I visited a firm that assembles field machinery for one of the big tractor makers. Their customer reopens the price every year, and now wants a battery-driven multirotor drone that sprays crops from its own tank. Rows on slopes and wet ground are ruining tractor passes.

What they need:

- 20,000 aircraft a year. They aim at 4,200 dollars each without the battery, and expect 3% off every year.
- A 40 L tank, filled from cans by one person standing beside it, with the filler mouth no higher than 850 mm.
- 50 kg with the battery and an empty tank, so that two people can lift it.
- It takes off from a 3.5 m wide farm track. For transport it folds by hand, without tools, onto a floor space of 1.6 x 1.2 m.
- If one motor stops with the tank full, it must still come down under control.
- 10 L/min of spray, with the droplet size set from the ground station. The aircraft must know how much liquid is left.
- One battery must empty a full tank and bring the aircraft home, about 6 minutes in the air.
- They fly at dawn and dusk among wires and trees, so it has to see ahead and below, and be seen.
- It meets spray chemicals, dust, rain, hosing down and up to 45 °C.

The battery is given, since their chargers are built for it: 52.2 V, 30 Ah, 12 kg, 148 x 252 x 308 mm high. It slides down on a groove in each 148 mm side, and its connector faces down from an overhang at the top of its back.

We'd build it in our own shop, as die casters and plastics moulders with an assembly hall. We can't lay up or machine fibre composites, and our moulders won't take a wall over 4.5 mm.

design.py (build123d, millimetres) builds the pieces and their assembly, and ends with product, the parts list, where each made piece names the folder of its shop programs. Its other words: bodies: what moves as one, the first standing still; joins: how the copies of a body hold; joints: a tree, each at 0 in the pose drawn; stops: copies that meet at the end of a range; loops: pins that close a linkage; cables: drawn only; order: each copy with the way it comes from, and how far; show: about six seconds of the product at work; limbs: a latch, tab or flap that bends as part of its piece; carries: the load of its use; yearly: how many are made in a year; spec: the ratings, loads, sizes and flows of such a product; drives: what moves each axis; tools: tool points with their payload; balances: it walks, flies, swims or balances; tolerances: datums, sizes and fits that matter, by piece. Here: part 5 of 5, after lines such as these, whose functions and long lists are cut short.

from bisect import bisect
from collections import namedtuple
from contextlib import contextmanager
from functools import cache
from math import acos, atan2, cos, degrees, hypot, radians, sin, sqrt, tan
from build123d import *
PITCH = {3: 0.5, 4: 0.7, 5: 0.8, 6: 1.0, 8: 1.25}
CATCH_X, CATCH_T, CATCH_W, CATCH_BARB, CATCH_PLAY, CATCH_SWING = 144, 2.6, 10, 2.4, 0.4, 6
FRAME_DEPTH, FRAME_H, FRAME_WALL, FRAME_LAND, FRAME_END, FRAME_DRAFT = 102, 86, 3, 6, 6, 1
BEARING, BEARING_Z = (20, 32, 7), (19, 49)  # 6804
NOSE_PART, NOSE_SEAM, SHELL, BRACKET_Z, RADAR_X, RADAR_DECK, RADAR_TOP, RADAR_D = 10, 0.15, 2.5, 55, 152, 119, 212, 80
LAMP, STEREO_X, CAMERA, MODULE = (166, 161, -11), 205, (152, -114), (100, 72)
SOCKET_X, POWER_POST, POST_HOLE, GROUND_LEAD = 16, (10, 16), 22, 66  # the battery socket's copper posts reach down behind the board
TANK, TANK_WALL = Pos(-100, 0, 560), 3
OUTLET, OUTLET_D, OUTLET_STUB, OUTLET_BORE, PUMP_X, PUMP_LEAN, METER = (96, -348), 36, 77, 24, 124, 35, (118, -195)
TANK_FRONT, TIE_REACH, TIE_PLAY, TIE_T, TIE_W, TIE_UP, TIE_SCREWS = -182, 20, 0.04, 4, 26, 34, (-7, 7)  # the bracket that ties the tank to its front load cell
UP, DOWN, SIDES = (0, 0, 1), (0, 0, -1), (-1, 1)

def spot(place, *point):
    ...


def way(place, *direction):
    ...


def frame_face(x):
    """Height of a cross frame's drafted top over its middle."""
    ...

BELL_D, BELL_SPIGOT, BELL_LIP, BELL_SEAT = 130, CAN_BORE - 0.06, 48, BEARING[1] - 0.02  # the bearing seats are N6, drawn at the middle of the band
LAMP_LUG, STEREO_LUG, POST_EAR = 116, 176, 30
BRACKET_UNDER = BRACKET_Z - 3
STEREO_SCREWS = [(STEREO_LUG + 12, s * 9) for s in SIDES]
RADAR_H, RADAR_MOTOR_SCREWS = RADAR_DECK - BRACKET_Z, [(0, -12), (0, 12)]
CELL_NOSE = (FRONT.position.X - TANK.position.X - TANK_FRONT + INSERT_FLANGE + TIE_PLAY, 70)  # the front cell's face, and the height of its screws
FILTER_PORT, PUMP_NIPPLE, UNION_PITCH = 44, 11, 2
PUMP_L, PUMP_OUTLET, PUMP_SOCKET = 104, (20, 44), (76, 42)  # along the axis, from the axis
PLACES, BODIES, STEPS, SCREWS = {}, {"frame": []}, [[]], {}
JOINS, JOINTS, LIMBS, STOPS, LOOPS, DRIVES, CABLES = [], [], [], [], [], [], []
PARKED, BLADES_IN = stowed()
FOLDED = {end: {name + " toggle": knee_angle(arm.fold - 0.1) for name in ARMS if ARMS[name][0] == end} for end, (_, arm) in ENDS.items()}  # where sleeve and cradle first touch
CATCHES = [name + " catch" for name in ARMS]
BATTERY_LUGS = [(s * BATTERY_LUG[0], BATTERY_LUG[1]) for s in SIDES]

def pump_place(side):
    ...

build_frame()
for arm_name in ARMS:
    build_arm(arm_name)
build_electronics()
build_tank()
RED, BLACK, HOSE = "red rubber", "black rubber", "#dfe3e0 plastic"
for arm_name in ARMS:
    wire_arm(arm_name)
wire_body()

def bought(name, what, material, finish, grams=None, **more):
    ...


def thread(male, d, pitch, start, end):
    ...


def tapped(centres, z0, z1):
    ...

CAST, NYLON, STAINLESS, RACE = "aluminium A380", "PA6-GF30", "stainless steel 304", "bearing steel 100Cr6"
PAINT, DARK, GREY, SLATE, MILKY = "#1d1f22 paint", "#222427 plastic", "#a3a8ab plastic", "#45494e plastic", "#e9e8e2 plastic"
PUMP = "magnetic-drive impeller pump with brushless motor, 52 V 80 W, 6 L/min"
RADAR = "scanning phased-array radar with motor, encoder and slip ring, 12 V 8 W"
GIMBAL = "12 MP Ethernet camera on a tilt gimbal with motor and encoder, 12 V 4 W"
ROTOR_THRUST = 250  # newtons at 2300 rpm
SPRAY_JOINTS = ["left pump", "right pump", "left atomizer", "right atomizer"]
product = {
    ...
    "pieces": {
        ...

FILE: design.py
        **bought("Radar motor", RADAR, "aluminium", PAINT, 70, threads=tapped(RADAR_MOTOR_SCREWS, 0, 8)), **bought("Radar array", RADAR, "FR4", "#c9b27a plastic", 90),
        **bought("Camera yoke", GIMBAL, "PC", SLATE, 70), **bought("Camera", GIMBAL, "PC", DARK, 45),
        **bought("Twin lamp", "twin LED spot lamp 12 V 5 W", "aluminium", PAINT, 90, threads=tapped([(LAMP_LUG - LAMP[0], v) for v in (-6, 6)], BRACKET_UNDER - LAMP[2], BRACKET_UNDER - LAMP[2] - 8)),
        **bought("Stereo camera bar", "stereo camera module with Ethernet, 114 mm base, 12 V 3 W", "aluminium", PAINT, 80,
                 threads=tapped([(x - STEREO_X, y) for x, y in STEREO_SCREWS], BRACKET_UNDER - NOSE_PART, BRACKET_UNDER - NOSE_PART - 8)),
        **bought("Avionics module", "flight controller module with inertial units, compass, barometer, two-antenna RTK receiver and Ethernet, 12 V 5 W", "aluminium", "#35373a paint", 110),
        **bought("Radio module", "radio and video link module 2.4 / 5.8 GHz with two Ethernet ports, 12 V 5 W", "aluminium", "#35373a paint", 100),
        **bought("Ground radar", "downward and rearward radar module 12 V 4 W", "PC", SLATE, 140),
        **bought("Satellite antenna", "RTK helix antenna, M12 stud", "ASA", GREY, 35, threads=[thread(True, 12, 1.75, (0, 0, 0), (0, 0, -11))]),
        **bought("Antenna nut", "ISO4035 M12", STAINLESS, "stainless steel"),
        **bought("Battery", "lithium flight battery 14S 52.2 V 30 Ah with switch, fuse, protection board and thermistor", "PC", "#4b4f58 plastic", 12000),
        **bought("Battery socket", "blade connector 60 V 700 A, with M8 copper posts", "brass", "brass", 260,
                 threads=[thread(False, 8, PITCH[8], *[spot(Rot(0, FRAME_DRAFT, 0), s * POWER_POST[0] / 2, y, z - frame_face(SOCKET_X)) for s in SIDES]) for y, z in BATTERY_LUGS]),
        **bought("Battery terminal", "shouldered solder-in power terminal for M8, tinned copper, 18 x 27", "copper", "copper", 45),
        **bought("Controller plug", "keyed socket with sealed plug, two power and four signal poles, 60 V 90 A", "PA6", DARK, 18),
        **bought("Motor plug", "keyed three-pole socket with sealed plug, 60 V 100 A", "PA6", DARK, 16),
        **bought("Power plug", "keyed two-pole socket with sealed plug, 60 V 160 A", "PA6", DARK, 28),
        **bought("Signal plug", "keyed six-pole socket with sealed plug, 60 V 5 A a pole", "PA6", DARK, 4),
        **bought("Supply plug", "keyed ten-pole socket with sealed plug, 60 V 5 A a pole", "PA6", DARK, 6),
        **bought("Line plug", "keyed six-pole in-line connector, sealed, 60 V 5 A a pole", "PA6", DARK, 7),
        **bought("Filter screen", "woven wire filter tube 22 x 53.5, 50 mesh", "stainless steel 316", "stainless steel", 4),
        **bought("Union seal", "flat seal 24 x 32 x 2", "rubber EPDM", BLACK, 0.8), **bought("Filter cap seal", "flat seal 27 x 33 x 2", "rubber EPDM", BLACK, 0.7),
        **bought("Pump", PUMP, "PP", DARK, 360, threads=[thread(True, OUTLET_D, UNION_PITCH, (0, 0, 0), (0, 0, -PUMP_NIPPLE))]), **bought("Pump impeller", PUMP, "PP", "white plastic", 50),
        **bought("Flowmeter", "two-channel electromagnetic flowmeter 12 V, 16 L/min", "PP", DARK, 150),
        **bought("Filler strainer", "basket strainer 98 x 80", "PP", "white plastic", 30), **bought("Vent valve", "push-in tank vent valve 12", "rubber EPDM", BLACK, 3),
        **bought("Filler gasket", "soft closed-cell EPDM foam gasket 99 x 103 x 3", "foam", BLACK, 0.4),
        **bought("Side load cell", "beam load cell 50 kg with amplifier, 12 V", "aluminium", PAINT, 35),
        **bought("Front load cell", "bracket load cell 50 kg with amplifier, 12 V", "aluminium", PAINT, 110,
                 threads=[thread(False, 4, PITCH[4], *[(CELL_NOSE[0] - x, y, CELL_NOSE[1]) for x in (0, 13)]) for y in TIE_SCREWS]),
        **bought("Lock nut M4", "ISO10511 M4", STAINLESS, "stainless steel"), **bought("Lock nut M6", "ISO7040 M6", STAINLESS, "stainless steel"),
        **{name: {"bought": f"{kind} {'' if kind == 'TAPPING' else 'M'}{d}x{length}", "material": STAINLESS,
                  "finish": "blackened steel" if name == "Button screw M4x35" else "stainless steel"} for name, (kind, d, length) in SCREWS.items()},
    },
    "tolerances": {"Motor bell": {"features": [{"at": (BELL_SEAT / 2, 0, z + BEARING[2] / 2), "size": "JS6"} for z in BEARING_Z]}},
    "bodies": BODIES,
    "joins": JOINS,
    "joints": JOINTS,
    "limbs": LIMBS,
    "stops": STOPS,
    "loops": LOOPS,
    "drives": DRIVES,
    # 52.2 V rail: battery (its own switch and fuse cut every drive; there is no stop button), 700 A blade socket, two copper posts bolted to the distribution board.
    #   225 A in loaded hover, 630 A for seconds at full thrust. A 16 mm2 pair in each side beam (154 A peak) feeds the cable board in the nose.
    #   Each of the eight controllers: an 8 mm2 pair and a CAN lead from its arm's plugs, and three 8 mm2 leads to its motor. No brakes, no encoders, no branch fuses.
    #   They commutate on back EMF, and their shunts limit a phase to 90 A and the supply to 77 A: 17 N m up to 1900 rpm, 14 N m at 2300. A thermistor guards each bridge.
    #   Spray board, behind a 20 A fuse and four poles each way: a fused pair on the common ground and a speed wire to each pump (1.5 A) and atomizer (6.6 A, over two poles each way), which have their own drivers.
    # 12 V rails: fused 1 A converters rated for 100 V, and a fuse at each outlet.
    #   Nose, five: avionics, radio, radar, camera, stereo bar, lamps, front load cell, front lock sensors.
    #   Tail, one: ground radar, rear lock sensors, and a spare feed to the avionics, which runs with CAN and the arm locks in a lead in each beam.
    #   Spray board, one: the two anti-drip valves (0.25 A each, switched), flowmeter and side load cells, each with its input.
    # Coaxial leads run from the radio to its two antennas, and from the satellite antennas to the avionics. Ethernet joins camera, radio, avionics and stereo bar.
    "cables": CABLES,
    "order": STEPS[0],
    "tools": [{"on": "Tank-1", "at": spot(TANK, 0, 0, -80), "payload_kg": 40}],
    "balances": True,
    "show": [
        {"move": {**{j: 1440 + angle for j, angle in PARKED.items()}, **dict.fromkeys(SPRAY_JOINTS, 1800), "radar scan": 1080, "camera tilt": 80}, "seconds": 4},
        {"move": {**BLADES_IN, **dict.fromkeys(CATCHES, CATCH_SWING), "camera tilt": 0}, "seconds": 0.8},
        {"move": FOLDED["front"], "seconds": 1.1},
        {"move": FOLDED["rear"], "seconds": 1.1},
        {"move": dict.fromkeys(CATCHES, 0), "seconds": 0.2},
    ],
    "carries": [{"on": ["Tank-1"], "newtons": 400}],
    "spec": {"grams": 50000, "size": [None, None, 780], "volts": 52.2,  # with the battery and an empty tank
             "loads": [{"on": f"Motor base-{k + 1}", "newtons": ROTOR_THRUST, "way": way(at, *(DOWN if k % 2 else UP)), "at": at.position} for k, at in enumerate(PLACES["Motor base"])],
             "flows": [{"of": "water", "bar": 0.05, "in": spot(TANK, 0, 0, 60), "out": spot(pump_place(s), 0, PUMP_OUTLET[1] - 2, PUMP_OUTLET[0]), "bore": 6} for s in SIDES]},
}
